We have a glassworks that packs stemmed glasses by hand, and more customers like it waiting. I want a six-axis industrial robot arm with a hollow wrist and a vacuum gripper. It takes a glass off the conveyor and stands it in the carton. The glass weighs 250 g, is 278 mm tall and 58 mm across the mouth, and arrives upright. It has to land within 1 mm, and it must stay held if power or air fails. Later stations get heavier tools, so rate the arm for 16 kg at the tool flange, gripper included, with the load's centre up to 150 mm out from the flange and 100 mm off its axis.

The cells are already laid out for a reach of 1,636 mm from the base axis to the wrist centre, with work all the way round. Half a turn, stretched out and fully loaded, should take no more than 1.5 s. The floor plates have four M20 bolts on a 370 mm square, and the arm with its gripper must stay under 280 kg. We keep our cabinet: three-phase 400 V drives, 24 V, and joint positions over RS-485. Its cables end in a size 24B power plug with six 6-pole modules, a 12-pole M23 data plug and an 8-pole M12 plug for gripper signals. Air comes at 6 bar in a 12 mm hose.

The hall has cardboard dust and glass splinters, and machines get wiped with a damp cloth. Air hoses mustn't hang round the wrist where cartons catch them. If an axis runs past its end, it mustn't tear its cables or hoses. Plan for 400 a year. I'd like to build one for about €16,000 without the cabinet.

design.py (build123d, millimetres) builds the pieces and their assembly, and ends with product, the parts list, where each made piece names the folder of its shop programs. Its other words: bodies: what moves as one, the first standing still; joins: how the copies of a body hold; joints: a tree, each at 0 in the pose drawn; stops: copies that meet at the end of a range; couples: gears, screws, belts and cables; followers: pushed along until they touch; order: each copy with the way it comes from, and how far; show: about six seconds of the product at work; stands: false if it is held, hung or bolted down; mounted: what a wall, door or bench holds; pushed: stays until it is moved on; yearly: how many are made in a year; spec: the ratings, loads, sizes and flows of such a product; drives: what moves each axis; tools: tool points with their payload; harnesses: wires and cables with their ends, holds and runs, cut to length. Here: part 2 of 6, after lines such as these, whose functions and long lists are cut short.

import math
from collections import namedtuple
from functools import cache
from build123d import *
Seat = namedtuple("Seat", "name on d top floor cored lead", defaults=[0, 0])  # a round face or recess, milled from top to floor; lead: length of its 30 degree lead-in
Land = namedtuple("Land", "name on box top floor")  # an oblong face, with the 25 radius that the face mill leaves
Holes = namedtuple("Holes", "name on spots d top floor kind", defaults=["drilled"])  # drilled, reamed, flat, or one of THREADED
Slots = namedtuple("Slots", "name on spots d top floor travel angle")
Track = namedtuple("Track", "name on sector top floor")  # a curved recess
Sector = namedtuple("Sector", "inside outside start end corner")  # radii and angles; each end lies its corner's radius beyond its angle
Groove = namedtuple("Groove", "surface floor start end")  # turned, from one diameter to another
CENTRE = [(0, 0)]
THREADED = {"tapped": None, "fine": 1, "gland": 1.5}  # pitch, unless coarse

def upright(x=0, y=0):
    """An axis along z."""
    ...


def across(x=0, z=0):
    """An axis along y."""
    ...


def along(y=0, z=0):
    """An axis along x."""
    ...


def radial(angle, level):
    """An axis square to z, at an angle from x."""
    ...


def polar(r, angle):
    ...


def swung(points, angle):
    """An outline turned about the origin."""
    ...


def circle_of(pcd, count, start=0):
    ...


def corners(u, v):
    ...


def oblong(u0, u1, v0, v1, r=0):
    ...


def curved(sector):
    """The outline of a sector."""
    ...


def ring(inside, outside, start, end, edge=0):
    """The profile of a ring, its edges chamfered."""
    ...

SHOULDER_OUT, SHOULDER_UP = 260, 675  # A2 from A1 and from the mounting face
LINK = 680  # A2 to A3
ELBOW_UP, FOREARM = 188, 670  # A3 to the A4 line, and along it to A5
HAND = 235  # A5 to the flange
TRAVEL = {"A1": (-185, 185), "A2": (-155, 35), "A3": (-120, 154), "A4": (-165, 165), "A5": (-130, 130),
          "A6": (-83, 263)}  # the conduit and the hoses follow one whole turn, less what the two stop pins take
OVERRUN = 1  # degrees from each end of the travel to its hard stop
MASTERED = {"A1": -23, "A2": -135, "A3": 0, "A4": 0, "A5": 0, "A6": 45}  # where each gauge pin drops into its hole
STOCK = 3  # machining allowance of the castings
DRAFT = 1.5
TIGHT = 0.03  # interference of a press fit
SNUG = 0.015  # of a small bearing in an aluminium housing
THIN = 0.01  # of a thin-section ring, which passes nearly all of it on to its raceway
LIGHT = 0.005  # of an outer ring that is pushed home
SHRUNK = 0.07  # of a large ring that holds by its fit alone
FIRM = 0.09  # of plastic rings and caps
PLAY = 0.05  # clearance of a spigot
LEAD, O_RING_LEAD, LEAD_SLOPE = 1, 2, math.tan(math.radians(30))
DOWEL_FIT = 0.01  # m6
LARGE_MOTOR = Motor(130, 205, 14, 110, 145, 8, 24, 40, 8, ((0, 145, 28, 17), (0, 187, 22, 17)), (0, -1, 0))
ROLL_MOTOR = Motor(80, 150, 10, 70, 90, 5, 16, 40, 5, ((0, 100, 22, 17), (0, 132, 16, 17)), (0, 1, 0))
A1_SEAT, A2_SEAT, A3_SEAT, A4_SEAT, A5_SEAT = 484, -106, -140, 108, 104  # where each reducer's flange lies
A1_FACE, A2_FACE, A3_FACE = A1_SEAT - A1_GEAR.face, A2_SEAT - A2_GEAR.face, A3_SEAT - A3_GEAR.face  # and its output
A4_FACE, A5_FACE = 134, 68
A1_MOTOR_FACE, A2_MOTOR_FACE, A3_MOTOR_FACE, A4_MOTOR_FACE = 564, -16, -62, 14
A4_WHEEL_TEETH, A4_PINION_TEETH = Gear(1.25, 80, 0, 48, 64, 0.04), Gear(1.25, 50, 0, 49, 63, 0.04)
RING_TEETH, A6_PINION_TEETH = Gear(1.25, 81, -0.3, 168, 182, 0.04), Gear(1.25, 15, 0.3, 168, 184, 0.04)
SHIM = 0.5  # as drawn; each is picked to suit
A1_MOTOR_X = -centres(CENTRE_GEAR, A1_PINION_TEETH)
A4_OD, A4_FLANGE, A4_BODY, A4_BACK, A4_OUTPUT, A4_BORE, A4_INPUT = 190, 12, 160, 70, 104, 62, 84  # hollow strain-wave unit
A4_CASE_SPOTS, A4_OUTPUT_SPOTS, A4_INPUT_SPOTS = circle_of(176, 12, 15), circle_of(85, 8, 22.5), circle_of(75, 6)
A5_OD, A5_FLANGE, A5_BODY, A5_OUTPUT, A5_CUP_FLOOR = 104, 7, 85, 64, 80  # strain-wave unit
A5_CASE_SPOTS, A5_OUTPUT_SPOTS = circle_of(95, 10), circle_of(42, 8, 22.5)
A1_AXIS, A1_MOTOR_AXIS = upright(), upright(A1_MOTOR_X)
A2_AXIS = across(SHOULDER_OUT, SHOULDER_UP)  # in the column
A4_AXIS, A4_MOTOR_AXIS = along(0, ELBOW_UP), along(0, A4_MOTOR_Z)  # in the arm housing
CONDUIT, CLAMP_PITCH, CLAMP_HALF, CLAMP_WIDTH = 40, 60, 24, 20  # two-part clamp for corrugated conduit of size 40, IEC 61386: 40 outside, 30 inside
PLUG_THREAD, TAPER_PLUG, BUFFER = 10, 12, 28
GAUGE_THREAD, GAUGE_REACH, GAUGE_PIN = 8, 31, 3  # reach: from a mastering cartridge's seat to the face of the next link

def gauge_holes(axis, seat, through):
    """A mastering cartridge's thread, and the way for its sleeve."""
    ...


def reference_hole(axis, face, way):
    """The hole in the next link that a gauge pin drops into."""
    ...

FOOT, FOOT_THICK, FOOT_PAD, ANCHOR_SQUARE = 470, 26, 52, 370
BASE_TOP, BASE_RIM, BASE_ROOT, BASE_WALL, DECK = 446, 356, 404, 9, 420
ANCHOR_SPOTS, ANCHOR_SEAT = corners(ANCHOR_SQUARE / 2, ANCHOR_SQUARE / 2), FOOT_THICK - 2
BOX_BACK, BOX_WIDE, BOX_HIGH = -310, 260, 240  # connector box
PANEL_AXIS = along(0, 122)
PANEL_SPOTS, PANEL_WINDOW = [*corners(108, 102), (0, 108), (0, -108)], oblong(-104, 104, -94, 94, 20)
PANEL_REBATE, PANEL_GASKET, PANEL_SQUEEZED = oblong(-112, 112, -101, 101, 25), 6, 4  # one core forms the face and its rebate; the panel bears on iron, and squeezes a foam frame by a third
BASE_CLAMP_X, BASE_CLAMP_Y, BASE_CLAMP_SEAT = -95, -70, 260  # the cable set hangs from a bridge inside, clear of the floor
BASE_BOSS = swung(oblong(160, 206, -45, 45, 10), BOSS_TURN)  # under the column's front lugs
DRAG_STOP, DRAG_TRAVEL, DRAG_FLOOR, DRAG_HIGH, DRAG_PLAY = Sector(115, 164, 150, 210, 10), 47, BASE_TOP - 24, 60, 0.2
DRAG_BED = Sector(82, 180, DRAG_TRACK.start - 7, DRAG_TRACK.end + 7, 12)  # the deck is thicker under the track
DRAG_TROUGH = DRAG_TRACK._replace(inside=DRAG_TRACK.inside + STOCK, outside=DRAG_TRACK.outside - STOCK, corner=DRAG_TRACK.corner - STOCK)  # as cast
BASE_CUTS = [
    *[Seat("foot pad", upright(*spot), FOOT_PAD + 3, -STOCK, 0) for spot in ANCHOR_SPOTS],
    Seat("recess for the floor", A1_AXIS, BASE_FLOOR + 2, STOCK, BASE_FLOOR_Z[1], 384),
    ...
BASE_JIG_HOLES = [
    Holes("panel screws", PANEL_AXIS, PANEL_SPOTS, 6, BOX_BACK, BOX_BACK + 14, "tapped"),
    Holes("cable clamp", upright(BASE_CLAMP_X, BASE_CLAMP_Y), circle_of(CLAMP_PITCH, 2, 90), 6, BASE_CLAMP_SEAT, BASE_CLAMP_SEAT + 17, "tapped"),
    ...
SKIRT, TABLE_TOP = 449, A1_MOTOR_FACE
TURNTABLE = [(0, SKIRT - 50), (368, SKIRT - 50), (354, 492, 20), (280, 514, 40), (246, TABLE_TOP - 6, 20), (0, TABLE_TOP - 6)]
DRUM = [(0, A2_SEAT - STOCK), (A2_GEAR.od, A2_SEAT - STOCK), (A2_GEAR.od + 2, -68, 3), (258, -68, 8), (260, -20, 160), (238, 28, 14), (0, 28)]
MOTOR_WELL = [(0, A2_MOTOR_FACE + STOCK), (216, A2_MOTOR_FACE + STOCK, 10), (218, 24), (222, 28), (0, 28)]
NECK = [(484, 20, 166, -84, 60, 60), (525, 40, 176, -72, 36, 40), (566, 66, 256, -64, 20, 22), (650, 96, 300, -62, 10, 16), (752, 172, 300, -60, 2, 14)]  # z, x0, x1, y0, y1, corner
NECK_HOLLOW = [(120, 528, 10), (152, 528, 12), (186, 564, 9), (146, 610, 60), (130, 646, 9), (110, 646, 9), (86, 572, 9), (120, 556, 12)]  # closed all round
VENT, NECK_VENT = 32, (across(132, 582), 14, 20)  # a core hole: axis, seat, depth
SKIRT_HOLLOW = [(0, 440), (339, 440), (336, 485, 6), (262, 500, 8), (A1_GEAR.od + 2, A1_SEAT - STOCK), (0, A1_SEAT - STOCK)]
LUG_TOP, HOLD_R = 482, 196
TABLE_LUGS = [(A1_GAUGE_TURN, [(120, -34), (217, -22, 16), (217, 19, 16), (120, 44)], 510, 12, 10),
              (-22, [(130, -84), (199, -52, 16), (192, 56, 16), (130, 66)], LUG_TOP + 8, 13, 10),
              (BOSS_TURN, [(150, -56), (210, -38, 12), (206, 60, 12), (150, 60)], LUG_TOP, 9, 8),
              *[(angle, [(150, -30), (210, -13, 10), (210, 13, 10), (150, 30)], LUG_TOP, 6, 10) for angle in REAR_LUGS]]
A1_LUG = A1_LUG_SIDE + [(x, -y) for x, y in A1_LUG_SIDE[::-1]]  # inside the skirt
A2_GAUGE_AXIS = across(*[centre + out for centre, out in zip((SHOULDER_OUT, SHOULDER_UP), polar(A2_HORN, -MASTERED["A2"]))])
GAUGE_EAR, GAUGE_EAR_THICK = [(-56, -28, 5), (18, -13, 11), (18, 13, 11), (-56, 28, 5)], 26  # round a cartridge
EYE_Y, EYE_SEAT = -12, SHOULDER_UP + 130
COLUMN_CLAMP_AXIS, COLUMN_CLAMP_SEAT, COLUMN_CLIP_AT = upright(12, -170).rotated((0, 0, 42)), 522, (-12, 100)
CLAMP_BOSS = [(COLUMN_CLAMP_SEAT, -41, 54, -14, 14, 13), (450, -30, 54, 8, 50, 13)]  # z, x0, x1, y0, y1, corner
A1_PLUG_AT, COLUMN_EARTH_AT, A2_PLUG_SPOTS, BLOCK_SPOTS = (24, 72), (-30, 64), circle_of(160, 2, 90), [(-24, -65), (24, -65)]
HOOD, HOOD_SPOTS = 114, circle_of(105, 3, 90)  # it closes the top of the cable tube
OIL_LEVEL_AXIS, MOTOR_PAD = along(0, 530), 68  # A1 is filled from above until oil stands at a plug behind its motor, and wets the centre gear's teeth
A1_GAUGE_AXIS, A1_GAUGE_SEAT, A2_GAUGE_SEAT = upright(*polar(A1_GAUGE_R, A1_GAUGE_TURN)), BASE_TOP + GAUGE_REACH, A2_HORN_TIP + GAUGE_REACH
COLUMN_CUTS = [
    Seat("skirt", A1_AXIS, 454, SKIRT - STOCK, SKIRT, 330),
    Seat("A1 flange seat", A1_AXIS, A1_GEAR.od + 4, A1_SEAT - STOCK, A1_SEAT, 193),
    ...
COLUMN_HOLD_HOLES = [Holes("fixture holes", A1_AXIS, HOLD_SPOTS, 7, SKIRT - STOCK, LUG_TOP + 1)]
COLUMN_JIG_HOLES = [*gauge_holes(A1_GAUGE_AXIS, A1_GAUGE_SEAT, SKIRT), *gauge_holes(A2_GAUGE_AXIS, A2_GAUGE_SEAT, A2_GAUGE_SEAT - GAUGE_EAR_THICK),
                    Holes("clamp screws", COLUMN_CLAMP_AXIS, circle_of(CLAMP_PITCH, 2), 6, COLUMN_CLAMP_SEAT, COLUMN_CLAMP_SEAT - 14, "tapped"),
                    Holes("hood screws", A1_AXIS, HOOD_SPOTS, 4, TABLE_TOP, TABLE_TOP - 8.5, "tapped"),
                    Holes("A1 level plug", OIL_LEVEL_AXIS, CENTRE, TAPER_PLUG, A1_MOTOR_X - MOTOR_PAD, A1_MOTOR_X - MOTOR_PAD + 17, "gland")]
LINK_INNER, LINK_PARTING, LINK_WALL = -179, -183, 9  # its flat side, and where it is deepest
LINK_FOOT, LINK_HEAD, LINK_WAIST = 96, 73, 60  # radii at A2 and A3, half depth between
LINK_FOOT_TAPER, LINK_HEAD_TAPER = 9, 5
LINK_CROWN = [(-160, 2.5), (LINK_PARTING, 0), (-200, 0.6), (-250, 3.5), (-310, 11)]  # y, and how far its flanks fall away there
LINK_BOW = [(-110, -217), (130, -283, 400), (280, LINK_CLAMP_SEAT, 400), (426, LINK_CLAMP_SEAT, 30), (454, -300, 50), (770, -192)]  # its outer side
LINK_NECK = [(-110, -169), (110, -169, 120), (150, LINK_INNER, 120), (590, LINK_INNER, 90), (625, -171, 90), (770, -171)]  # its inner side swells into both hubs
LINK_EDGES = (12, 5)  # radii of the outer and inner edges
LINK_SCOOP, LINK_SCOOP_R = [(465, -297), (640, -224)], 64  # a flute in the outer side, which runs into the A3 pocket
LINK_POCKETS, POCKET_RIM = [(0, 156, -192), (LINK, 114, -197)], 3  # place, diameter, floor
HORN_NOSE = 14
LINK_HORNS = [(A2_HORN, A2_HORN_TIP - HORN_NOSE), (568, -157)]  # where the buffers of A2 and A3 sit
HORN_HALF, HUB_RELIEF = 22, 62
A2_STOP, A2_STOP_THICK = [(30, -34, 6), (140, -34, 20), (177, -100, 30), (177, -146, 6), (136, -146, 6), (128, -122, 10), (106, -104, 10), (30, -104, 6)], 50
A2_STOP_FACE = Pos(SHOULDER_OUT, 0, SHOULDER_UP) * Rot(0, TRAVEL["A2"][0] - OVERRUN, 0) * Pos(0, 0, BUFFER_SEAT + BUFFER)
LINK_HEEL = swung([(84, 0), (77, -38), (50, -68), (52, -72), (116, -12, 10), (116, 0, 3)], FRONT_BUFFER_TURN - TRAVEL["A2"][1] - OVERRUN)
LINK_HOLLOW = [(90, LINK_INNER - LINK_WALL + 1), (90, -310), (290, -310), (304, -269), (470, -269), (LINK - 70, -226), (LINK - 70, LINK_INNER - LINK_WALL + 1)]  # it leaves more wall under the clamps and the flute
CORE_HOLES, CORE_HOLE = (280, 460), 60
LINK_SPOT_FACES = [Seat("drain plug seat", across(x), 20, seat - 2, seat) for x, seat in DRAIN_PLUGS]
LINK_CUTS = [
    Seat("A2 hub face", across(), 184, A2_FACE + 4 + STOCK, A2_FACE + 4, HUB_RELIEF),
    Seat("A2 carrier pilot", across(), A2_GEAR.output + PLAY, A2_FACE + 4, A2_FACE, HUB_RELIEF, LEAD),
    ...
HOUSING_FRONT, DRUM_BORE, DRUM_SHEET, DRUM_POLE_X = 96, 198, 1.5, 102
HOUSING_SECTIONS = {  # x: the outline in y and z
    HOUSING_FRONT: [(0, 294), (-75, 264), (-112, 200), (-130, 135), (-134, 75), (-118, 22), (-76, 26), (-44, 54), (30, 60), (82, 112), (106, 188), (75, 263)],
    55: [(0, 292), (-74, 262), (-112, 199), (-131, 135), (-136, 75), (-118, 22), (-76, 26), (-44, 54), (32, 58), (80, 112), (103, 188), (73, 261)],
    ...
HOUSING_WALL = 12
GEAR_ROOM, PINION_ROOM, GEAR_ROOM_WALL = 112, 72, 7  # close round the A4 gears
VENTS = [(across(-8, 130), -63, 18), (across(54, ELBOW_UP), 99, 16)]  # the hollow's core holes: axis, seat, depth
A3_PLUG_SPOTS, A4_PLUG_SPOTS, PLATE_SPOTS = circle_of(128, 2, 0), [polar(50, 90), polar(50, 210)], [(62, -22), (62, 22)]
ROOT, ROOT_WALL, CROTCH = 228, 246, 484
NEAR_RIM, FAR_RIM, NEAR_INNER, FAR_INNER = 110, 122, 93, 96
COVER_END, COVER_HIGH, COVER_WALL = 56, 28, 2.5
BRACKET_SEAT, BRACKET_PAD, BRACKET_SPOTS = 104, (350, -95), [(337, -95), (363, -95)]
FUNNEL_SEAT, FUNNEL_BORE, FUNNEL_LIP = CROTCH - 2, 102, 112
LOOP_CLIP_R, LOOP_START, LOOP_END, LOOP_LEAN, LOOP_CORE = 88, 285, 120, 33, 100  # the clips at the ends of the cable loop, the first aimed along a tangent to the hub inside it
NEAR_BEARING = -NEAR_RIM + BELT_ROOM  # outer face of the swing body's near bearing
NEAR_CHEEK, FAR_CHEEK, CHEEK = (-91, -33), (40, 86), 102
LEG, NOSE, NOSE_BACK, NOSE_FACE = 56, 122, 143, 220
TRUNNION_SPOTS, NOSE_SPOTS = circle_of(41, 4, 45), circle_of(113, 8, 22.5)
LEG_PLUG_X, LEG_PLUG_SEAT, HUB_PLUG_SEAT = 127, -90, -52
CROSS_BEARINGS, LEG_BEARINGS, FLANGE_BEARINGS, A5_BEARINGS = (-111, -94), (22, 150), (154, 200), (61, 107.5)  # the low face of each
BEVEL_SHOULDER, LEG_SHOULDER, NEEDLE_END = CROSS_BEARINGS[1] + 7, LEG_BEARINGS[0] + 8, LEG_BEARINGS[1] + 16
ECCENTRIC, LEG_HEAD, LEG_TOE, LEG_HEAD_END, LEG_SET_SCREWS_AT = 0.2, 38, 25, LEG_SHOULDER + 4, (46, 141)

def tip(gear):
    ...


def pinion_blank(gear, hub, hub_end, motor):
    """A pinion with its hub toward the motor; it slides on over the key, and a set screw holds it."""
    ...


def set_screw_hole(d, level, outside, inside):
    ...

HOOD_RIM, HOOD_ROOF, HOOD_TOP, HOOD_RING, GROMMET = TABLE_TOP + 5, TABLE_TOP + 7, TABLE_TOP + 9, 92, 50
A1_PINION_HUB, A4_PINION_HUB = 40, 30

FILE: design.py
A4_PINION = pinion_blank(A4_PINION_TEETH, A4_PINION_HUB, A4_MOTOR_FACE + 8, ROLL_MOTOR)
A1_SET_SCREW_AT, A4_SET_SCREW_AT, HUB_SET_SCREW_AT, FUNNEL_SET_SCREW_AT = TABLE_TOP - 16, A4_MOTOR_FACE + 22, 214, 451
A1_PINION_HOLES, A4_PINION_HOLES = set_screw_hole(6, A1_SET_SCREW_AT, A1_PINION_HUB, LARGE_MOTOR.shaft), set_screw_hole(6, A4_SET_SCREW_AT, A4_PINION_HUB, ROLL_MOTOR.shaft)
A4_INPUT_END = 62
A4_WHEEL = [(64, A4_WHEEL_TEETH.start), (tip(A4_WHEEL_TEETH), A4_WHEEL_TEETH.start), (tip(A4_WHEEL_TEETH), A4_WHEEL_TEETH.end), (A4_INPUT + 1, A4_WHEEL_TEETH.end),
            (A4_INPUT + PLAY, A4_WHEEL_TEETH.end - 0.5), (A4_INPUT + PLAY, A4_INPUT_END), (64, A4_INPUT_END)]
A4_WHEEL_CUTS = [Holes("screws", upright(), A4_INPUT_SPOTS, 4.5, A4_WHEEL_TEETH.start, A4_INPUT_END)]
HOSE_TUBE, HOSE_TUBE_WALL, HOSE_TUBE_ENDS, HOSE_TUBE_SEAT = 60, 2, (161, 456), 60.2
SLEEVE_SEAT, SLEEVE_END = 62, HOSE_TUBE_ENDS[0] - 1  # the sleeve closes the A4 gear room toward the hoses; its cone is to DIN 3760
SLEEVE_BORE, SLEEVE_NECK, SLEEVE_BACK = 53, 55.8, -8
SEAL_SLEEVE = [(SLEEVE_BORE, SLEEVE_BACK, 1), (SLEEVE_NECK, SLEEVE_BACK), (SLEEVE_NECK, 4), (HOSE_TUBE, 10), (HOSE_TUBE, A4_FACE - 2), (SLEEVE_SEAT + SHRUNK, A4_FACE - 2), (SLEEVE_SEAT + SHRUNK, SLEEVE_END - 2),
               (SLEEVE_SEAT - 1, SLEEVE_END), (56, SLEEVE_END), (SLEEVE_BORE, SLEEVE_END - 3)]
DRIVE_PIN, DRIVE_PIN_R = 6, 27.5  # a slot in the sleeve's neck turns the air manifold's rotor with A4
SEAL_SLEEVE_CUTS = [Slots("drive slot", across(0, SLEEVE_BACK + 2), CENTRE, DRIVE_PIN + 0.5, HOSE_TUBE / 2, SLEEVE_BORE / 2 - 1.5, 12, 90)]
# A pin in the hub meets the tongue of a plate on the reducer's case, which also holds the mastering cartridge
A4_STOP_TURN, A4_STOP_PIN, A4_PIN_FLOOR, A4_STOP_X = 135, 12, 37, (A4_FACE - 2, A4_FACE + 13)
A4_PIN_AXIS, A4_GAUGE_AXIS, A4_GAUGE_SEAT = radial(A4_STOP_TURN + 180, A4_FACE + 10), radial(0, sum(A4_STOP_X) / 2), A4_OUTPUT / 2 + GAUGE_REACH
A4_STOP_SIDE = [*swung([(53, -A4_STOP_PIN / 2), (62.5, -A4_STOP_PIN / 2, 1)], 180 - TRAVEL["A4"][1] - OVERRUN), (58, 32, 4), (76, 32, 6), (A4_GAUGE_SEAT, 12, 6)]
A4_STOP, A4_STOP_SPOTS = A4_STOP_SIDE + [(p[0], -p[1], *p[2:]) for p in A4_STOP_SIDE[::-1]], [polar(72.5, angle) for angle in (-16, 16)]
A4_STOP_SEAT = A4_STOP_X[1] - 8.5
A4_STOP_CUTS = [Holes("screw heads", upright(), A4_STOP_SPOTS, 14, A4_STOP_X[1], A4_STOP_SEAT, "flat"), Holes("screws", upright(), A4_STOP_SPOTS, 8.5, A4_STOP_SEAT, A4_STOP_X[0])]
A4_STOP_HOLES = gauge_holes(A4_GAUGE_AXIS, A4_GAUGE_SEAT, A4_OUTPUT / 2)
A4_HUB = [(SLEEVE_SEAT + 1, A4_FACE - 2.5), (73, A4_FACE - 2.5), (74 - PLAY, A4_FACE - 2), (74 - PLAY, A4_FACE), (A4_OUTPUT - 1, A4_FACE), (A4_OUTPUT, A4_FACE + 0.5),
          (A4_OUTPUT, 151), (LOOP_CORE, 153), (LOOP_CORE, ROOT + 2), (LOOP_CORE - 2, ROOT + 3), (HOSE_TUBE_SEAT + 2, ROOT + 3), (HOSE_TUBE_SEAT, ROOT + 2),
          (HOSE_TUBE_SEAT, SLEEVE_END), (SLEEVE_SEAT, SLEEVE_END), (SLEEVE_SEAT, A4_FACE - 2)]
A4_HUB_CUTS = [Holes("screws", upright(), A4_OUTPUT_SPOTS, 9, ROOT + 3, A4_FACE)]
A4_PIN_SEAT = Seat("stop pin bore", A4_PIN_AXIS, A4_STOP_PIN - TIGHT + DOWEL_FIT, A4_OUTPUT / 2, A4_PIN_FLOOR, 0, LEAD)
A4_HUB_HOLES = [*set_screw_hole(6, HUB_SET_SCREW_AT, LOOP_CORE, HOSE_TUBE), reference_hole(radial(A4_STOP_TURN - MASTERED["A4"], A4_GAUGE_AXIS.origin.Z), A4_OUTPUT / 2, -1)]
FUNNEL = [(HOSE_TUBE + 1, 444), (70, 444), (FUNNEL_BORE - 2, 471), (FUNNEL_BORE + FIRM, 473), (FUNNEL_BORE + FIRM, FUNNEL_SEAT), (FUNNEL_LIP, FUNNEL_SEAT),
          (FUNNEL_LIP, FUNNEL_SEAT + 5, 2), (56, FUNNEL_SEAT + 5, 22), (56, HOSE_TUBE_ENDS[1]), (HOSE_TUBE_SEAT, HOSE_TUBE_ENDS[1]), (HOSE_TUBE_SEAT, 445)]
FUNNEL_HOLES = set_screw_hole(4, FUNNEL_SET_SCREW_AT, 81, HOSE_TUBE)
HOSE_TUBE_HOLES = [Holes("set screw", across(0, level), CENTRE, d, HOSE_TUBE / 2, HOSE_TUBE / 2 - 4) for d, level in ((6.1, HUB_SET_SCREW_AT), (4.2, FUNNEL_SET_SCREW_AT))]
SCREW_TIPS = HOSE_TUBE - 2 * HOSE_TUBE_WALL + 0.4  # two set screws reach into the tube's wall as pegs, and tie it and the funnel to the hub
A5_BACK = A5_SEAT + A5_FLANGE
A5_COLLAR = A5_BEARINGS[1] + 8  # the cover's bearing is held both ways, and takes the wave generator's thrust
A5_COVER = [(29, 104), (36, 104), (36, 108), (64, 108), (65 - PLAY, 108.5), (65 - PLAY, A5_BACK), (A5_OD, A5_BACK), (A5_OD, 116), (36, 116), (36, 123), (25, 123), (24, 122), (24, A5_COLLAR),
            (28 - SNUG, A5_COLLAR), (28 - SNUG, 104.5)]
A5_COVER_GROOVE = Groove(28 - SNUG, 29.4, A5_BEARINGS[1] - 1.3, A5_BEARINGS[1])  # DIN 472, 28
A5_COVER_CUTS = [Holes("screws", upright(), A5_CASE_SPOTS, 4.5, 116, A5_BACK)]
PULLEY_GAP, PULLEY_WIDTH, PULLEY_LENGTH = 2, 14, 20  # from a beam's rim to its pulleys, over their flanges, with the hub
PULLEY_SET_SCREW_AT = (PULLEY_WIDTH + PULLEY_LENGTH) / 2
JOURNAL, SMALL_JOURNAL, BEVEL_HUB = 12.01, 10.01, 15.01  # seats of bearings, pulleys and bevel gears, m6
LEG_JOURNAL, A5_TRACK_D, A6_TRACK_D = 14.99, 15, 11.98  # the needles' raceway, and the tracks of two seals
PINION_STUB = 9.98  # the bevel pinion slides on in retaining compound, and is turned by hand until the spring pin's holes meet
WAVE_GENERATOR = (92, 103)
A5_SHAFT = [(0, A5_BEARINGS[0]), (9, A5_BEARINGS[0]), (SMALL_JOURNAL, A5_BEARINGS[0] + 0.5), (SMALL_JOURNAL, A5_BEARINGS[0] + 6), (11.8, A5_BEARINGS[0] + 6), (11.8, 88), (JOURNAL, 88.4), (JOURNAL, A5_COLLAR),
            (14, A5_COLLAR), (A5_TRACK_D, A5_COLLAR + 1), (A5_TRACK_D, FAR_RIM + PULLEY_GAP), (JOURNAL, FAR_RIM + PULLEY_GAP), (JOURNAL, 143.5), (11, 144), (0, 144)]
A5_SHAFT_GROOVE = Groove(JOURNAL, 11.5, WAVE_GENERATOR[0] - 1.1, WAVE_GENERATOR[0])  # DIN 471, 12
BEVEL_HUB_END, TRUNNION_NOSE = -101, -119
CROSS_SHAFT = [(0, -132), (10, -132), (A6_TRACK_D, -130.5), (A6_TRACK_D, CROSS_BEARINGS[0] - SHIM), (JOURNAL, CROSS_BEARINGS[0] - SHIM), (JOURNAL, CROSS_BEARINGS[0] + 8), (15, CROSS_BEARINGS[0] + 8), (15, BEVEL_HUB_END),
               (PINION_STUB, BEVEL_HUB_END), (PINION_STUB, BEVEL_SHOULDER - 1), (9, BEVEL_SHOULDER - 0.5), (0, BEVEL_SHOULDER - 0.5)]
KEY, KEY_LENGTH, SHORT_KEY, A6_KEY, KEY_FLOOR, A5_KEY_AT, A6_KEY_AT, WAVE_KEY_AT = 4, 14, 8, 10, 3.5, 134, -125, 97.5  # DIN 6885 A


def keyway(level, length):
    return Slots("keyway", along(0, level), CENTRE, KEY, 6.1, KEY_FLOOR, length - KEY, 90)


A5_SHAFT_CUTS, CROSS_SHAFT_CUTS = [keyway(A5_KEY_AT, KEY_LENGTH), keyway(WAVE_KEY_AT, SHORT_KEY)], [keyway(A6_KEY_AT, A6_KEY)]
CROSS_PIN, PINION_PIN_AT, WHEEL_KEY, WHEEL_KEY_AT = 3, -97.5, 12, 14.5
CROSS_SHAFT_HOLES = [Holes("spring pin", along(0, PINION_PIN_AT), CENTRE, CROSS_PIN, 5.5, -5.5)]
TRUNNION = [(23, TRUNNION_NOSE), (32, TRUNNION_NOSE), (32, -108), (55, -108), (55, NEAR_BEARING), (50 + THIN, NEAR_BEARING), (50 + THIN, -92), (48.5, NEAR_CHEEK[0]), (32 - THIN, NEAR_CHEEK[0]),
            (32 - THIN, BEVEL_SHOULDER - 0.5), (31, BEVEL_SHOULDER), (29, BEVEL_SHOULDER), (28 - LIGHT, BEVEL_SHOULDER - 0.5), (28 - LIGHT, CROSS_BEARINGS[0] - SHIM), (22, CROSS_BEARINGS[0] - SHIM), (22, TRUNNION_NOSE + 1)]
TRUNNION_CUTS = [Holes("screws", upright(), TRUNNION_SPOTS, 4.5, -108, NEAR_CHEEK[0]), Holes("screw heads", upright(), TRUNNION_SPOTS, 7.5, -108, -104.5, "flat")]
LEG_BODY, LEG_MOUTH, NEEDLE_SEAT = LEG_TOE + 0.5, 18.5, 20.98  # the needle cup's seat is N6
LEG_SLEEVE = [(29, LEG_MOUTH), (LEG_HEAD + 0.5, LEG_MOUTH), (LEG_HEAD + 0.5, LEG_HEAD_END - 1.5), (LEG_HEAD - 1.5, LEG_HEAD_END), (LEG_BODY, LEG_HEAD_END), (LEG_BODY, NEEDLE_END - 1.5),
              (LEG_TOE - 1.5, NEEDLE_END), (21.6, NEEDLE_END), (NEEDLE_SEAT, NEEDLE_END - 0.5), (NEEDLE_SEAT, LEG_BEARINGS[1] - 1), (18, LEG_BEARINGS[1] - 1), (18, LEG_SHOULDER + 1), (23, LEG_SHOULDER + 1), (23, LEG_SHOULDER),
              (28 - LIGHT, LEG_SHOULDER), (28 - LIGHT, LEG_MOUTH + 0.5)]
LEG_LANDS = [(LEG_HEAD - 0.015, LEG_MOUTH - 1, LEG_HEAD_END + 1), (LEG_TOE - 0.015, LEG_BEARINGS[1] - 2, NEEDLE_END + 1)]  # g5: diameter, from, to
LEG_SLEEVE_GROOVE = Groove(28 - LIGHT, 29.4, LEG_BEARINGS[0] - 1.3, LEG_BEARINGS[0])  # DIN 472, 28
LEG_SLEEVE_HOLES = [Holes("grease way", radial(angle, LEG_PLUG_X), CENTRE, 4, 13, -13) for angle in (0, 45, 90, 135)]  # a pin through the grease plug's hole turns the sleeve by them
LEG_SHAFT_END = 6.5
PINION_SHAFT = [(0, LEG_SHAFT_END), (11, LEG_SHAFT_END), (JOURNAL, LEG_SHAFT_END + 0.5), (JOURNAL, LEG_SHOULDER), (14.5, LEG_SHOULDER), (14.5, LEG_BEARINGS[1] - 3), (LEG_JOURNAL, LEG_BEARINGS[1] - 1),
                (LEG_JOURNAL, A6_PINION_TEETH.start), (tip(A6_PINION_TEETH), A6_PINION_TEETH.start), (tip(A6_PINION_TEETH), A6_PINION_TEETH.end), (0, A6_PINION_TEETH.end)]
PINION_SHAFT_CUTS, PINION_SHAFT_HOLES = [keyway(WHEEL_KEY_AT, WHEEL_KEY)], [Holes("end screw", upright(), CENTRE, 4, LEG_SHAFT_END, LEG_SHAFT_END + 11, "tapped")]
REAR_SEAT, GEAR_SEAT, SEAL_TRACK = FLANGE_SEATS = 70 + THIN, 75 + THIN, 80
RING_GEAR = [(GEAR_SEAT - SHRUNK, RING_TEETH.start), (tip(RING_TEETH), RING_TEETH.start), (tip(RING_TEETH), RING_TEETH.end), (82, RING_TEETH.end), (82, 200), (76, 200), (GEAR_SEAT - SHRUNK, 199.5)]
PASSAGE = 58
FLANGE = [(PASSAGE + 1, 148), (68, 148), (REAR_SEAT, 149), (REAR_SEAT, 164), (74, 164), (GEAR_SEAT, 165), (GEAR_SEAT, 210), (78.5, 210), (SEAL_TRACK, 212), (SEAL_TRACK, 224), (98, 224),
          (98, HAND - 0.5), (97, HAND), (PASSAGE + 2, HAND), (PASSAGE, HAND - 1), (PASSAGE, 148.5)]
TOOL_SPOTS, TOOL_DOWEL = circle_of(80, 6), [(0, -40)]  # tool face: six M5 on an 80 circle and a 5 H7 dowel hole
FLANGE_CUTS = [Holes("tool screws", upright(), TOOL_SPOTS, 5, HAND, HAND - 6.5, "tapped"), Holes("dowel", upright(), TOOL_DOWEL, 5, HAND, HAND - 6, "reamed")]
NOTCH_TURN, NOTCH_FLOOR = 135, 225  # A6 is mastered by a pin that lies in the nose cap's notch and enters the flange
# A radial pin in the flange meets an axial one in the nose cap, 1.8 degrees beyond each end of A6's travel; both lie behind the tool face
A6_STOP_PIN, A6_STOP_R, A6_STOP_TURN, A6_PIN_FLOOR, NOSE_PIN_LENGTH = 5, 55.5, 225, 36, 12
A6_PIN_AXIS = radial(A6_STOP_TURN + 180 - sum(TRAVEL["A6"]) / 2, 230.5)
FLANGE_HOLES = [reference_hole(radial(NOTCH_TURN - MASTERED["A6"], NOTCH_FLOOR + GAUGE_PIN / 2), 49, -1),
                Holes("stop pin", A6_PIN_AXIS, CENTRE, A6_STOP_PIN - TIGHT + DOWEL_FIT, 49, A6_PIN_FLOOR, "reamed")]
NOSE_CAP = [(96, 200), (104, 200), (105 - PLAY, 200.5), (105 - PLAY, NOSE_FACE), (NOSE - 1, NOSE_FACE), (NOSE, NOSE_FACE + 0.5), (NOSE, 227, 1), (101, 227), (100, 226), (100, 213),
            (89, 213), (89, 210), (95 - THIN, 210), (95 - THIN, 200.5)]
NOSE_CAP_CUTS = [Holes("screws", upright(), NOSE_SPOTS, 3.4, 227, NOSE_FACE), Holes("screw heads", upright(), NOSE_SPOTS, 6, 227, 223.5, "flat"),
                 Slots("mastering notch", upright(), [polar(55.5, NOTCH_TURN)], GAUGE_PIN, 227, NOTCH_FLOOR, 16, NOTCH_TURN),
                 Holes("stop pin", upright(), [polar(A6_STOP_R, A6_STOP_TURN)], A6_STOP_PIN - TIGHT + DOWEL_FIT, 227, NOSE_FACE, "reamed")]
FLANGE_LINER = [(55, 141, 4), (72, 141, 2), (72, 148), (PASSAGE + FIRM, 148), (PASSAGE + FIRM, 161), (57, 162), (55, 162)]
HUB_PLUG = [(0, HUB_PLUG_SEAT - 4), (53, HUB_PLUG_SEAT - 4, 2), (53, HUB_PLUG_SEAT), (48 + SHRUNK, HUB_PLUG_SEAT), (48 + SHRUNK, HUB_PLUG_SEAT + 9), (47, HUB_PLUG_SEAT + 10), (0, HUB_PLUG_SEAT + 10)]
HUB_PLUG_HOLES = [Holes("grease plug", upright(), CENTRE, PLUG_THREAD, HUB_PLUG_SEAT - 4, HUB_PLUG_SEAT + 13, "fine")]  # also for the puller

# ---------------------------------------------------------------- sheet pieces and the board

DRUM_END, DRUM_GAP, DRUM_LIP = ROOT - 2, 0.1, 113  # half the gap that the coat fills at the seam, and the lips' reach
DRUM_SCREWS = [(x, y) for x in (119, 196) for y in (-108, 108)]
DRUM_NOTCHES = [(122, 168, 222, 274), (HOUSING_FRONT, 112, 180, 242)]  # for the cables, and for the clamp's pad: from x, to x, from angle, to angle
# A guard on four of the reducer's screws keeps the cable loop off the stop and its pin; the first of them holds the loop's clip too
GUARD, GUARD_SPACER, GUARD_SPOTS = Sector(A4_OUTPUT / 2 + 2, DRUM_BORE / 2 - 1, LOOP_START, LOOP_START + 290, 10), 32, circle_of(2 * LOOP_CLIP_R, 4, LOOP_START)
GUARD_BACK = A4_SEAT + A4_FLANGE + GUARD_SPACER
GUARD_FACE = GUARD_BACK + DRUM_SHEET
PANEL, PANEL_THICK = oblong(-120, 120, -115, 115, 10), 5
PANEL_FACE = BOX_BACK - PANEL_THICK
POWER_SOCKET_AT, POWER_WINDOW, POWER_SOCKET_SPOTS, MODULE_PITCH = (-28, -30), (112, 35), corners(65, 16), 14.65  # heavy-duty bulkhead housing of size 24B, with a frame for six modules
PANEL_SOCKETS = {"Data socket": ((76, -24), 20, "gland"), "Gripper socket": ((78, -64), 16, "gland"), "Air inlet": ((36, -73), 22, "fine")}  # place, thread: M20 x 1.5, M16 x 1.5, M22 x 1
EARTH_SPOTS = {place: (u, -76) for place, u in (("supply", -88), ("column", -68), ("arm", -28))}
BOARD, BOARD_THICK, BOARD_UP, BOARD_SPOTS, STANDOFF = (180, 80), 1.6, 46, [*corners(85, 35), (0, 35), (0, -35)], 12
BOARD_SOCKETS = [*[(28 * (k - 2.5), -25) for k in range(6)], (70, 24)]  # six resolvers; supply and data
PANEL_CUTS = [
    Holes("power socket screws", upright(*POWER_SOCKET_AT), POWER_SOCKET_SPOTS, 4, PANEL_FACE, BOX_BACK + 2, "tapped"),
    Holes("board standoffs", upright(0, BOARD_UP), BOARD_SPOTS, 3, PANEL_FACE, BOX_BACK + 2, "tapped"),
    Holes("earth screws", upright(), list(EARTH_SPOTS.values()), 5, PANEL_FACE, BOX_BACK + 2, "tapped"),
    *[Holes(name.lower(), upright(*at), CENTRE, d, PANEL_FACE, BOX_BACK + 3, kind) for name, (at, d, kind) in PANEL_SOCKETS.items()],
]
BLOCK, BLOCK_HIGH, TOP_CLAMP_Z = (-38, 38, -CLAMP_HALF - 50, -CLAMP_HALF), 40, TABLE_TOP + 24  # it holds the cable set's clamp on the axis of A1
BLOCK_CUTS = [Seat("room for the hood", upright(), HOOD + 2, TABLE_TOP, HOOD_TOP + 2.5, 44), Holes("screws", upright(), BLOCK_SPOTS, 6.6, TABLE_TOP, TABLE_TOP + BLOCK_HIGH),
              Holes("clamp screws", across(0, TOP_CLAMP_Z), circle_of(CLAMP_PITCH, 2), 6, -CLAMP_HALF, -CLAMP_HALF - 16, "tapped")]
GASKET, GASKET_SQUEEZED, GASKET_EDGES = 2, 1.4, (-1, 4)  # foam, under each belt cover
PLATE_SHEET, PLATE_BEND, PLATE_X, PLATE_WEB, PLATE_FOOT = 5, 6, -160, 96, 46  # equipment plate
PLATE_EDGE, PLATE_LOW, PLATE_WEB_LOW, PLATE_TOP, PLATE_STEP = -73, 86, 152, 260, 64
IO_BOX, IO_BOX_SPOTS, IO_GLANDS = (-8, 80, 212, 256), [(7, 231), (65, 231)], [(-122, 8), (-122, 62)]
MANIFOLD_SPOTS, BONDING_AT, PLATE_CLIP_AT = [(-22, ELBOW_UP), (26, ELBOW_UP)], (-57, 231), (-30, 165)
DRIVER_HOLE = 14
BLUE_HOSE_Y, PALE_HOSE_Y = 9, -9
SWIVEL_SHAFT, SWIVEL_END, HOSE_START = 24, PLATE_X + 84, PLATE_X + 118  # the manifold's rotor turns with the forearm, so the hoses twist with A6 alone
BRACKET_SHEET, BRACKET_BEND, BRACKET_Y = 4, 5, -NEAR_RIM - COVER_HIGH
BRACKET_TOP = [(322, BRACKET_Y + BRACKET_BEND), (394, BRACKET_Y + BRACKET_BEND), (394, -22, 8), (350, 28, 8), (322, 28, 6)]  # x, y
BRACKET_SIDE = [(322, BRACKET_SEAT - BRACKET_BEND), (322, 94, 3), (306, 74, 8), (254, 74, 6), (246, 43, 6), (255, 32, 6), (410, 18, 12), (446, 35, 6), (450, 58, 6), (394, 86, 8),
                (394, BRACKET_SEAT - BRACKET_BEND)]  # x, z
SUPPLY_BOX, SUPPLY_BOX_HIGH, SUPPLY_BOX_SPOTS, BOX_SPACER = (270, 420, -52, 32), 50, [(336, 14), (380, -36)], 15
SUPPLY_FLOOR = BRACKET_SEAT + BRACKET_SHEET + BOX_SPACER
CONDUIT_GLAND_AT, LOOP_GLAND_AT = (394, 148), (294, 150)  # x, z
CONDUIT_GLAND, LOOP_GLAND, GLAND_FLOOR = (40, 26, 28), (36, 50, 28), 4  # across flats, length, bore
GLAND_ELBOW = Pos(0, 0, 40) * Rot(0, 0, -20) * Rot(0, 45, 0)  # it aims the gripper's conduit forward and down

# ---------------------------------------------------------------- gripper, from the flange's face

ADAPTER, ADAPTER_THICK = [(*polar(60, 22.5 + 45 * k), 4) for k in range(8)], 15
ADAPTER_HOLE, ADAPTER_HOLE_AT = 46, (3, -8)
GRIPPER_PLATE_Z = (18, 28)
FOOT_X, GRIPPER_FOOT = (212, 227), oblong(-74, 30, -26, 40, 6)
PLATE_SIDE = 38  # the edge that carries the junction box
GRIPPER_PLATE = [(ADAPTER_THICK, -42), (52, -42, 6), (58, -50, 4), (140, -50, 6), (140, -88, 4), (FOOT_X[0], -88), (FOOT_X[0], 24), (172, 24, 4), (172, PLATE_SIDE, 3), (74, PLATE_SIDE, 3),
                 (74, 50, 3), (52, 50, 4), (52, 4, 6), (ADAPTER_THICK, 4)]
TOP_SPOTS, FOOT_SPOTS = [(-34, 23), (-4, 23)], [(-14, 23), (16, 23)]
RIB_Y, RIB_THICK = -29, 10  # behind the plate
RIB = [(ADAPTER_THICK, GRIPPER_PLATE_Z[0]), (ADAPTER_THICK, -26), (34, -26, 6), (78, 2, 4), (78, GRIPPER_PLATE_Z[0])]  # x, z
RIB_TOP_SPOTS, RIB_PLATE_SPOTS = [(RIB_Y, 6), (RIB_Y, -18)], [(40, RIB_Y), (63, RIB_Y)]
SPARE_HOLE_AT, SWITCH_SPOTS, SWITCH_WING = (183, 8), [(85, -38), (125, -18)], 26
EJECTOR_SPOTS, EJECTOR_THICK, EJECTOR_PORTS, PORT_FACE = [(115, -12), (131, 18)], 32, [across(150, 10), across(163, 10)], 33  # ports: vacuum, blow-off
VALVE_TOP, SILENCER_SPOTS = 2, [(184, 29), (184, 41)]
COIL_AXIS, COIL_Y, VALVE_PLUG_AXIS, VALVE_PLUG_END = across(155, -10), (59, 97), across(127, -10), 124
JUNCTION_AXIS, JUNCTION_TOP, JUNCTION_SEAT, JUNCTION_SPOTS = across(106.5, 23), 92, 88, circle_of(47, 2)
SWITCH_SOCKET = (69, 62, 24)
CONDUIT_ENTRY = upright(108, 68).offset(18).rotated((-7, -10, 0))  # the junction box's slanted socket
# The push-in fittings are plugged together in a row, and lie on the switch's stem and on one screw
FITTINGS = Plane((204, -1, 48), x_dir=(*polar(1, -10), 0), z_dir=(0, 0, 1))
FITTING, FITTING_STEM, FITTING_BORE, TUBE = 14, 6, 3, 4
SUCTION_TEE_Y, STEM_ELBOW_X, STEM_ELBOW_END, Y_PIECE_END, Y_OUTLETS = -43, 17, -68, 31, (-6, 6)
TEE_LUG, TEE_LUG_TOP = (-3, SUCTION_TEE_Y - 11), 2
TEE_SCREW_AT = tuple(FITTINGS.from_local_coords(TEE_LUG))[:2]
CUP_AT, SUCTION_OFFSET, CUP_X, CUP, PAD_THICK = (-48, 0), (-38, 0), (264, 286), 144, 5
PAD, PAD_HOLE, PAD_SPOTS = CUP - 2, 14, [*CENTRE, SUCTION_OFFSET]
STEM_SCREW_SEAT = CUP_X[1] - 9
ADAPTER_CUTS = [Holes("flange screws", upright(), TOOL_SPOTS, 5.5, 0, ADAPTER_THICK), Holes("dowel", upright(), TOOL_DOWEL, 5.1, 0, ADAPTER_THICK),
                Holes("plate screws", upright(), TOP_SPOTS + RIB_TOP_SPOTS, 5.5, 0, ADAPTER_THICK), Holes("screw heads", upright(), TOP_SPOTS + RIB_TOP_SPOTS, 9.5, 0, 6, "flat")]

GRIPPER_PLATE_CUTS = [Holes("unit screws", upright(), [*SWITCH_SPOTS, *EJECTOR_SPOTS, TEE_SCREW_AT], 4, 28, 16, "tapped"), Holes("junction box", JUNCTION_AXIS, JUNCTION_SPOTS, 5, PLATE_SIDE, PLATE_SIDE - 12, "tapped"),
                      Holes("adapter screws", along(), TOP_SPOTS, 5, ADAPTER_THICK, ADAPTER_THICK + 13, "tapped"), Holes("foot screws", along(), FOOT_SPOTS, 5, FOOT_X[0], FOOT_X[0] - 13, "tapped"),
                      Holes("rib screws", upright(), RIB_PLATE_SPOTS, 5.5, *GRIPPER_PLATE_Z[::-1]), Holes("spare thread", upright(), [SPARE_HOLE_AT], 5, 28, 16, "tapped")]
RIB_CUTS = [Holes("adapter screws", along(), RIB_TOP_SPOTS, 5, ADAPTER_THICK, ADAPTER_THICK + 13, "tapped"), Holes("plate screws", upright(), RIB_PLATE_SPOTS, 5, GRIPPER_PLATE_Z[0], GRIPPER_PLATE_Z[0] - 12, "tapped")]
GRIPPER_FOOT_CUTS = [Holes("plate screws", upright(), FOOT_SPOTS, 5.5, *FOOT_X[::-1]), Holes("stem screw", upright(), [CUP_AT], 8, FOOT_X[1], FOOT_X[0] - 3, "tapped")]
STEM = ring(9, 44, FOOT_X[1], CUP_X[0])
CUP_SEAM, LID_SPOTS, LID_SCREW_SEAT = CUP_X[0] + 8, circle_of(122, 6), CUP_X[0] + 3
PORT_RING, PORT_CORD, PORT_SQUEEZED = 6, 1.5, 1.2  # an O-ring seals the suction port across the seam
SUCTION_LID = [(9, CUP_X[0]), (CUP - 3, CUP_X[0]), (CUP, CUP_X[0] + 1.5), (CUP, CUP_SEAM - 0.5), (CUP - 1, CUP_SEAM), (9, CUP_SEAM)]
SUCTION_LID_CUTS = [Holes("elbow thread", upright(), [SUCTION_OFFSET], 5, CUP_X[0], CUP_X[0] + 6, "tapped"),
                    Holes("screws", upright(), LID_SPOTS, 4.5, CUP_X[0], CUP_SEAM), Holes("screw heads", upright(), LID_SPOTS, 7.5, CUP_X[0], LID_SCREW_SEAT, "flat")]
SUCTION_PLATE = [(9, CUP_SEAM), (CUP - 1, CUP_SEAM), (CUP, CUP_SEAM + 0.5), (CUP, CUP_X[1] - 1), (CUP - 2, CUP_X[1]), (14, CUP_X[1]), (14, STEM_SCREW_SEAT), (9, STEM_SCREW_SEAT)]
SUCTION_PLATE_CUTS = [Holes("suction port", upright(), [SUCTION_OFFSET], 4.2, CUP_SEAM + PORT_SQUEEZED, CUP_X[1]), Holes("lid screws", upright(), LID_SPOTS, 4, CUP_SEAM, CUP_SEAM + 8.5, "tapped"),
                      Holes("O-ring recess", upright(), [SUCTION_OFFSET], PORT_RING + 2 * PORT_CORD, CUP_SEAM, CUP_SEAM + PORT_SQUEEZED, "flat")]
GLASS = [(55, 0), (58, 0), (66, 132, 36), (9, 162, 14), (9, 264, 8), (84, 275), (84, 278), (0, 278), (0, 158), (63, 128, 32)]

# ---------------------------------------------------------------- features

CUT = Mode.SUBTRACT


def rounded(points):
    """Each corner (u, v) or (u, v, radius) of a closed outline as (start, middle, end, radius); left turns count positive."""
    out = []
    for before, corner, after in zip(points[-1:] + points[:-1], points, points[1:] + points[:1]):
        p, r = Vector(*corner[:2]), corner[2] if len(corner) > 2 else 0
        if not r:
            out.append((p, p, p, 0))
            continue
        a, b = (Vector(*before[:2]) - p).normalized(), (Vector(*after[:2]) - p).normalized()
        half = math.acos(a.dot(b)) / 2
        run, middle = r / math.tan(half), p + (a + b).normalized() * (r / math.sin(half) - r)
        out.append((p + a * run, middle, p + b * run, math.copysign(r, b.cross(a).Z)))
    return out


def outline(points):
    """The sketch inside a closed outline of lines and corner arcs."""
    bends, edges = rounded(list(points)), []
    for (start, middle, end, r), following in zip(bends, bends[1:] + bends[:1]):
        if r:
            edges.append(Edge.make_three_point_arc(start, middle, end))
        if (following[0] - end).length > 1e-5:
            edges.append(Edge.make_line(end, following[0]))
    face = Face(Wire(edges))
    return face if face.normal_at().Z > 0 else -face


def slab(points, start, end, on=Plane.XY, mode=Mode.ADD, taper=0):
    """Extrudes an outline along an axis."""
    extrude(on.offset(start) * outline(points), amount=end - start, taper=taper, mode=mode)


def side(points, y0, y1, mode=Mode.ADD):
    """Extrudes an outline in x and z from y0 to y1."""
    slab(points, -y0, -y1, Plane.XZ, mode)


def rod(d, start, end, on=Plane.XY, spots=CENTRE, mode=Mode.ADD):
    """Extrudes a circle at each spot."""
    extrude([on.offset(start) * Pos(u, v) * Face(Wire.make_circle(d / 2)) for u, v in spots], amount=end - start, mode=mode)


def bore(d, start, end, on=Plane.XY, spots=CENTRE):
    rod(d, start, end, on, spots, CUT)


def turned(profile, on=Plane.XY, mode=Mode.ADD, arc=360):
    """Revolves an outline of (diameter, length) or (diameter, length, radius) about an axis."""
    section = Plane(on.origin, x_dir=on.x_dir, z_dir=-on.y_dir) * outline([(p[0] / 2, *p[1:]) for p in profile])
    revolve(section, Axis(on.origin, on.z_dir), arc, mode=mode)


def pad(points, start, end, on=Plane.XY, r=4):
    """A cast pad or rib with the edges of both its ends rounded."""
    with BuildPart() as lump:
        slab(points, start, end, on)
        ends = lump.faces().filter_by(on).sort_by(Axis(on.origin, on.z_dir))
        fillet(ends[0].edges() + ends[-1].edges(), r)
    return lump.part


PITCH = {3: 0.5, 4: 0.7, 5: 0.8, 6: 1, 8: 1.25, 10: 1.5, 12: 1.75, 16: 2}
TAP_DRILL = {3: 2.5, 4: 3.3, 5: 4.2, 6: 5, 8: 6.8, 10: 8.5, 12: 10.2, 16: 14}


def thread_of(holes):
    """Pitch, tap drill, and where the drill's full diameter ends."""
    fine = THREADED[holes.kind]
    pitch, drill = (fine, holes.d - fine) if fine else (PITCH[holes.d], TAP_DRILL[holes.d])
    return pitch, drill, holes.floor + math.copysign(2.5 * pitch, holes.floor - holes.top)


def machine(cuts):
    """Cuts a piece's seats, slots and holes."""
    for cut in cuts:
        if isinstance(cut, Slots):
            slot = outline(oblong(-(cut.travel + cut.d) / 2, (cut.travel + cut.d) / 2, -cut.d / 2, cut.d / 2, cut.d / 2))
            extrude([cut.on.offset(cut.top) * Pos(u, v) * Rot(0, 0, cut.angle) * slot for u, v in cut.spots], amount=cut.floor - cut.top, mode=CUT)
        elif isinstance(cut, Land):
            slab(oblong(*cut.box, 25), cut.top, cut.floor, cut.on, CUT)
        elif isinstance(cut, Track):
            slab(curved(cut.sector), cut.top, cut.floor, cut.on, CUT)
        elif isinstance(cut, Holes):
            bore(cut.d, cut.top, cut.floor, cut.on, cut.spots)
            if cut.kind in THREADED:
                _, drill, end = thread_of(cut)
                bore(drill, cut.floor, end, cut.on, cut.spots)
        elif isinstance(cut, Seat) and cut.lead:
            mouth = [(cut.d + 2 * cut.lead * LEAD_SLOPE, cut.top), (cut.d, cut.top + math.copysign(cut.lead, cut.floor - cut.top))]
            turned([(0, cut.top), *mouth, (cut.d, cut.floor), (0, cut.floor)], cut.on, CUT)
        else:
            bore(cut.d, cut.top, cut.floor, cut.on)


# ---------------------------------------------------------------- castings

def blend(part, radius):
    """Rounds the crease that the last feature has left."""
    fillet(part.edges(Select.NEW), radius)


def core_print(axis, seat, depth, mode=Mode.ADD):
    """A core hole, with a recess for its cap."""
    turned([(0, seat - depth), (VENT, seat - depth), (VENT, seat), (VENT + 5, seat), (VENT + 5, seat + 20), (0, seat + 20)], axis, mode)


@cache
def base_body():
    with BuildPart() as body:
        slab(oblong(-FOOT / 2, FOOT / 2, -FOOT / 2, FOOT / 2, 40), STOCK, FOOT_THICK, taper=2)
        turned([(0, STOCK), (BASE_ROOT + 44, STOCK), (BASE_ROOT + 44, FOOT_THICK - 1), (BASE_ROOT, FOOT_THICK + 1, 16), (BASE_RIM, BASE_TOP + STOCK), (0, BASE_TOP + STOCK)])
        for angle in (35, 55, 125, 145, 215, 235, 305, 325):  # ribs beside the anchors
            place = Rot(0, 0, angle)
            loft([place * Pos(0, 0, FOOT_THICK - 1) * outline(oblong(170, 272, -8, 8, 6)), place * Pos(0, 0, 230) * outline(oblong(170, 186, -4, 4, 3))])
            blend(body, 3)
        slab(oblong(BOX_BACK - 8, -120, -BOX_WIDE / 2, BOX_WIDE / 2, 12), STOCK, BOX_HIGH, taper=DRAFT)
        slab(BASE_BOSS, DECK, BASE_TOP + STOCK, taper=DRAFT)
        slab(curved(DRAG_TROUGH), BASE_TOP + STOCK, DRAG_FLOOR + STOCK, mode=CUT, taper=2)
        for x, y in ANCHOR_SPOTS:
            turned([(0, -STOCK), (FOOT_PAD, -STOCK), (FOOT_PAD + 2, STOCK), (0, STOCK)], upright(x, y))
    return body.part


@cache
def base_core():
    with BuildPart() as core:
        turned([(0, -20), (BASE_ROOT - 2 * BASE_WALL - 4, -20), (BASE_ROOT - 2 * BASE_WALL + 3, STOCK), (BASE_RIM - 2 * BASE_WALL + 3, DECK + 4, 14), (200, DECK + 4, 8),
                (170, DECK - STOCK, 8), (84, DECK - STOCK), (84, BASE_TOP + STOCK), (78, BASE_TOP + 30), (0, BASE_TOP + 30)])
        slab(PANEL_WINDOW, BOX_BACK, -140, PANEL_AXIS)
        slab(PANEL_REBATE, BOX_BACK, BOX_BACK + PANEL_SQUEEZED, PANEL_AXIS)
        slab(oblong(-BOX_WIDE / 2 - 2, BOX_WIDE / 2 + 2, STOCK, BOX_HIGH + 2), BOX_BACK - 30, BOX_BACK, along())
        add(pad(curved(DRAG_BED), DRAG_FLOOR - 11, BASE_TOP, r=6), mode=CUT)
        side(oblong(BASE_CLAMP_X - 14, BASE_CLAMP_X + 14, BASE_CLAMP_SEAT, BASE_CLAMP_SEAT + 24, 3), -200, 200, CUT)  # bridge
    return core.part


def make_base():
    with BuildPart() as base:
        add(base_body())
        add(base_core(), mode=CUT)
        machine(BASE_CUTS + BASE_JIG_HOLES)
    return base.part


def clamp_boss():
    with BuildPart() as boss:
        loft([COLUMN_CLAMP_AXIS.offset(z) * outline(oblong(*sizes)) for z, *sizes in CLAMP_BOSS])
        fillet(boss.faces().sort_by(Axis.Z)[-1].edges(), 4)
    return boss.part


@cache
def column_casting():
    top = TABLE_TOP + STOCK
    with BuildPart() as column:
        turned(TURNTABLE)
        loft([Plane.XY.offset(z) * outline(oblong(*sizes)) for z, *sizes in NECK])
        blend(column, 14)
        turned(DRUM, A2_AXIS)
        blend(column, 10)
        add(A2_STOP_FACE * pad(A2_STOP, 0, A2_STOP_THICK))
        add(pad(swung(GAUGE_EAR, MASTERED["A2"]), A2_SEAT + 1, A2_GAUGE_SEAT + STOCK, A2_GAUGE_AXIS))
        turned(MOTOR_WELL, A2_AXIS, CUT)
        for angle, points, high, edge, root in TABLE_LUGS:
            add(Rot(0, 0, angle) * pad(points, SKIRT - 30, high, r=edge))
            blend(column, root)
        add(pad(oblong(A1_MOTOR_X - MOTOR_PAD, A1_MOTOR_X + MOTOR_PAD, -MOTOR_PAD, MOTOR_PAD, 16), 498, top + 8, r=7))
        blend(column, 6)
        add(pad([(-50, -80, 20), (42, -80, 12), (58, -20, 60), (40, 112, 14), (-34, 116, 14), (-70, 0, 30)], 500, top + 8))
        add(clamp_boss())
        blend(column, 10)
        slab(oblong(-200, 58, -200, 200), top, top + 9, mode=CUT)
        bore(480, SKIRT - 50, SKIRT - STOCK)
        turned([(0, EYE_SEAT - 16), (46, EYE_SEAT - 16), (34, EYE_SEAT + STOCK), (0, EYE_SEAT + STOCK)], upright(SHOULDER_OUT, EYE_Y))
        blend(column, 4)
        turned([(0, 440), (193, 440), (193, 514), (206, 514), (206, 540, 2), (82, 540), (82, top), (0, top)], mode=CUT)  # A1 gear room
        turned([(0, 517), (110, 517, 6), (110, 546, 6), (76, 546, 3), (76, top), (0, top)], A1_MOTOR_AXIS, CUT)
        turned([(0, -120), (178, -120), (177, -72, 4), (204, -62, 6), (232, -56, 6), (232, -27, 8), (188, -27, 4), (180, -38, 4), (56, -38, 3), (56, 0), (0, 0)], A2_AXIS, CUT)  # A2 gear room
        turned(SKIRT_HOLLOW, mode=CUT)
        add(pad(NECK_HOLLOW, 2, 48, Plane.XZ, 8), mode=CUT)
        core_print(*NECK_VENT, CUT)
        slab(A1_LUG, SKIRT + 1, LUG_TOP)
        turned([(262, LUG_TOP), (340, LUG_TOP), (340, 487), (262, 502)], A1_AXIS.rotated((0, 0, -9)), arc=18)  # ties the lug to the roof
        turned([(0, A1_GAUGE_SEAT + STOCK), (25, A1_GAUGE_SEAT + STOCK, 2), (27, 520), (0, 520)], A1_GAUGE_AXIS, CUT)
    return column.part


def make_column():
    with BuildPart() as column:
        add(column_casting())
        machine(COLUMN_HOLD_HOLES + COLUMN_CUTS + COLUMN_JIG_HOLES)
    return column.part


def link_outline(inset=0):
    """The link arm from its side: two round heads and their tapers."""
    half = []
    for x, r, angle, way in ((0, LINK_FOOT - inset, LINK_FOOT_TAPER, 1), (LINK, LINK_HEAD - inset, LINK_HEAD_TAPER, -1)):
        slope, waist = math.tan(math.radians(angle)), LINK_WAIST - inset
        high = r / math.cos(math.radians(angle))
        half += [(x - way * r, high + r * slope, r), (x + way * (high - waist) / slope, waist, 900)][::way]
    return half + [(x, -z, r) for x, z, r in half[::-1]]


def link_beam(inset=0):
    """The crowned beam between its bowed outer side and its inner side."""
    with BuildPart() as beam:
        loft([Plane.XZ.offset(-y) * outline(link_outline(inset + fall)) for y, fall in LINK_CROWN])
        for contour, way, edge in zip((LINK_BOW, LINK_NECK), (-1, 1), LINK_EDGES):
            beyond = LINK_PARTING + 130 * way
            slab([*[(p[0], p[1] - way * inset, *p[2:]) for p in contour], (contour[-1][0], beyond), (contour[0][0], beyond)], -120, 120, mode=CUT)
            if not inset:
                blend(beam, edge)
    return beam.part


@cache
def link_body():
    with BuildPart() as body:
        add(link_beam())
        start, end = [Vector(*p) for p in LINK_SCOOP]
        flute = Plane(start, x_dir=(0, 0, 1), z_dir=end - start)
        bore(2 * LINK_SCOOP_R, -40, (end - start).length + 40, flute, [(0, LINK_SCOOP_R)])
        for x, d, floor in LINK_POCKETS:
            turned([(0, floor + 3), (HUB_RELIEF - 2, floor + 3, 2), (HUB_RELIEF, floor), (d - 2, floor, 3), (d + 5, -310), (0, -310)], across(x), CUT)
            blend(body, POCKET_RIM)
        for x, d, face in ((0, 180, A2_FACE), (LINK, 138, A3_FACE)):
            turned([(0, LINK_INNER), (d + (face + 7 - LINK_INNER) / 5, LINK_INNER), (d, face + 4 + STOCK), (0, face + 4 + STOCK)], across(x))
            turned([(0, face - 3), (HUB_RELIEF - 1, face - 3), (HUB_RELIEF, face + 4 + STOCK), (0, face + 4 + STOCK)], across(x), CUT)
        for level in (A2_FACE + 6, LINK_PARTING - 5):
            slab(LINK_HEEL, LINK_PARTING, level, across(), taper=1.2)
        for (x, y), lean in zip(LINK_HORNS, (10, -10)):
            loft([Plane.XZ.offset(-level) * outline(oblong(x + shift - long, x + shift + long, -half, half, r)) for level, shift, long, half, r in
                  ((LINK_INNER - 1, lean, 34, HORN_HALF + 1, 6), (y, 0, 16, HORN_HALF, 5), (y + HORN_NOSE - 3, 0, 11, HORN_HALF - 0.3, 5), (y + HORN_NOSE, 0, 6, HORN_HALF - 3, 4),
                   (y + HORN_NOSE + STOCK, 0, 5, HORN_HALF - 4, 3))], ruled=True)
    return body.part


@cache
def link_core():
    with BuildPart() as core:
        add(link_beam(LINK_WALL))
        slab(LINK_HOLLOW, -120, 120, mode=Mode.INTERSECT)
        for x in CORE_HOLES:
            turned([(0, -200), (CORE_HOLE - 6, -200), (CORE_HOLE - 6, LINK_INNER), (CORE_HOLE - 10, LINK_INNER + 30), (0, LINK_INNER + 30)], across(x))
    return core.part


def make_link_arm():
    with BuildPart() as link:
        add(link_body())
        add(link_core(), mode=CUT)
        machine(LINK_CUTS + LINK_SPOT_FACES)
    return link.part


def flowing(x, points):
    """A smooth closed section across x through twelve points in y and z."""
    p = [Vector(x, y, z) for y, z in points] * 2
    return Face(Wire([Edge.make_spline(p[a:b + 1], [(p[k + 1] - p[k - 1]) / 2 for k in (a, b)], parameters=list(range(b - a + 1)), scale=False) for a, b in ((5, 10), (10, 17))]))


def shrunk(points, wall):
    """A section's points, moved inward by a wall."""
    headings = [(Vector(*after) - Vector(*before)).normalized() for before, after in zip(points[-1:] + points[:-1], points[1:] + points[:1])]
    return [(y - wall * way.Y, z + wall * way.X) for (y, z), way in zip(points, headings)]


@cache
def housing_core():
    """The dry hollow of the neck and round the A4 gear room, with its prints."""
    with BuildPart() as core:
        loft([flowing(x, shrunk(points, HOUSING_WALL + 3 * (x < 30))) for x, points in list(HOUSING_SECTIONS.items())[:4]])
        slab([(30, -76), (30, 130), (-90, 130), (-90, -76)], 0, 320, mode=CUT)  # rear wall
        slab(oblong(84, 120, -150, 150), 0, 320, mode=CUT)  # front wall
        turned([(0, 64), (164, 64), (198, 80), (220, 84), (220, 100), (0, 100)], A4_AXIS, CUT)
        turned([(0, -150), (192, -150), (192, -108), (160, -92), (160, -50), (0, -50)], across(), CUT)
        bore(20, 20, 38, A4_AXIS, PLATE_SPOTS)
        wall = 2 * GEAR_ROOM_WALL
        turned([(0, 20), (GEAR_ROOM + wall, 20), (GEAR_ROOM + wall, 53), (A4_BODY + wall, 53), (A4_BODY + wall, 90), (0, 90)], A4_AXIS, CUT)
        bore(PINION_ROOM + wall + 6, 20, 90, A4_MOTOR_AXIS)
        for vent in VENTS:
            core_print(*vent)
    return core.part
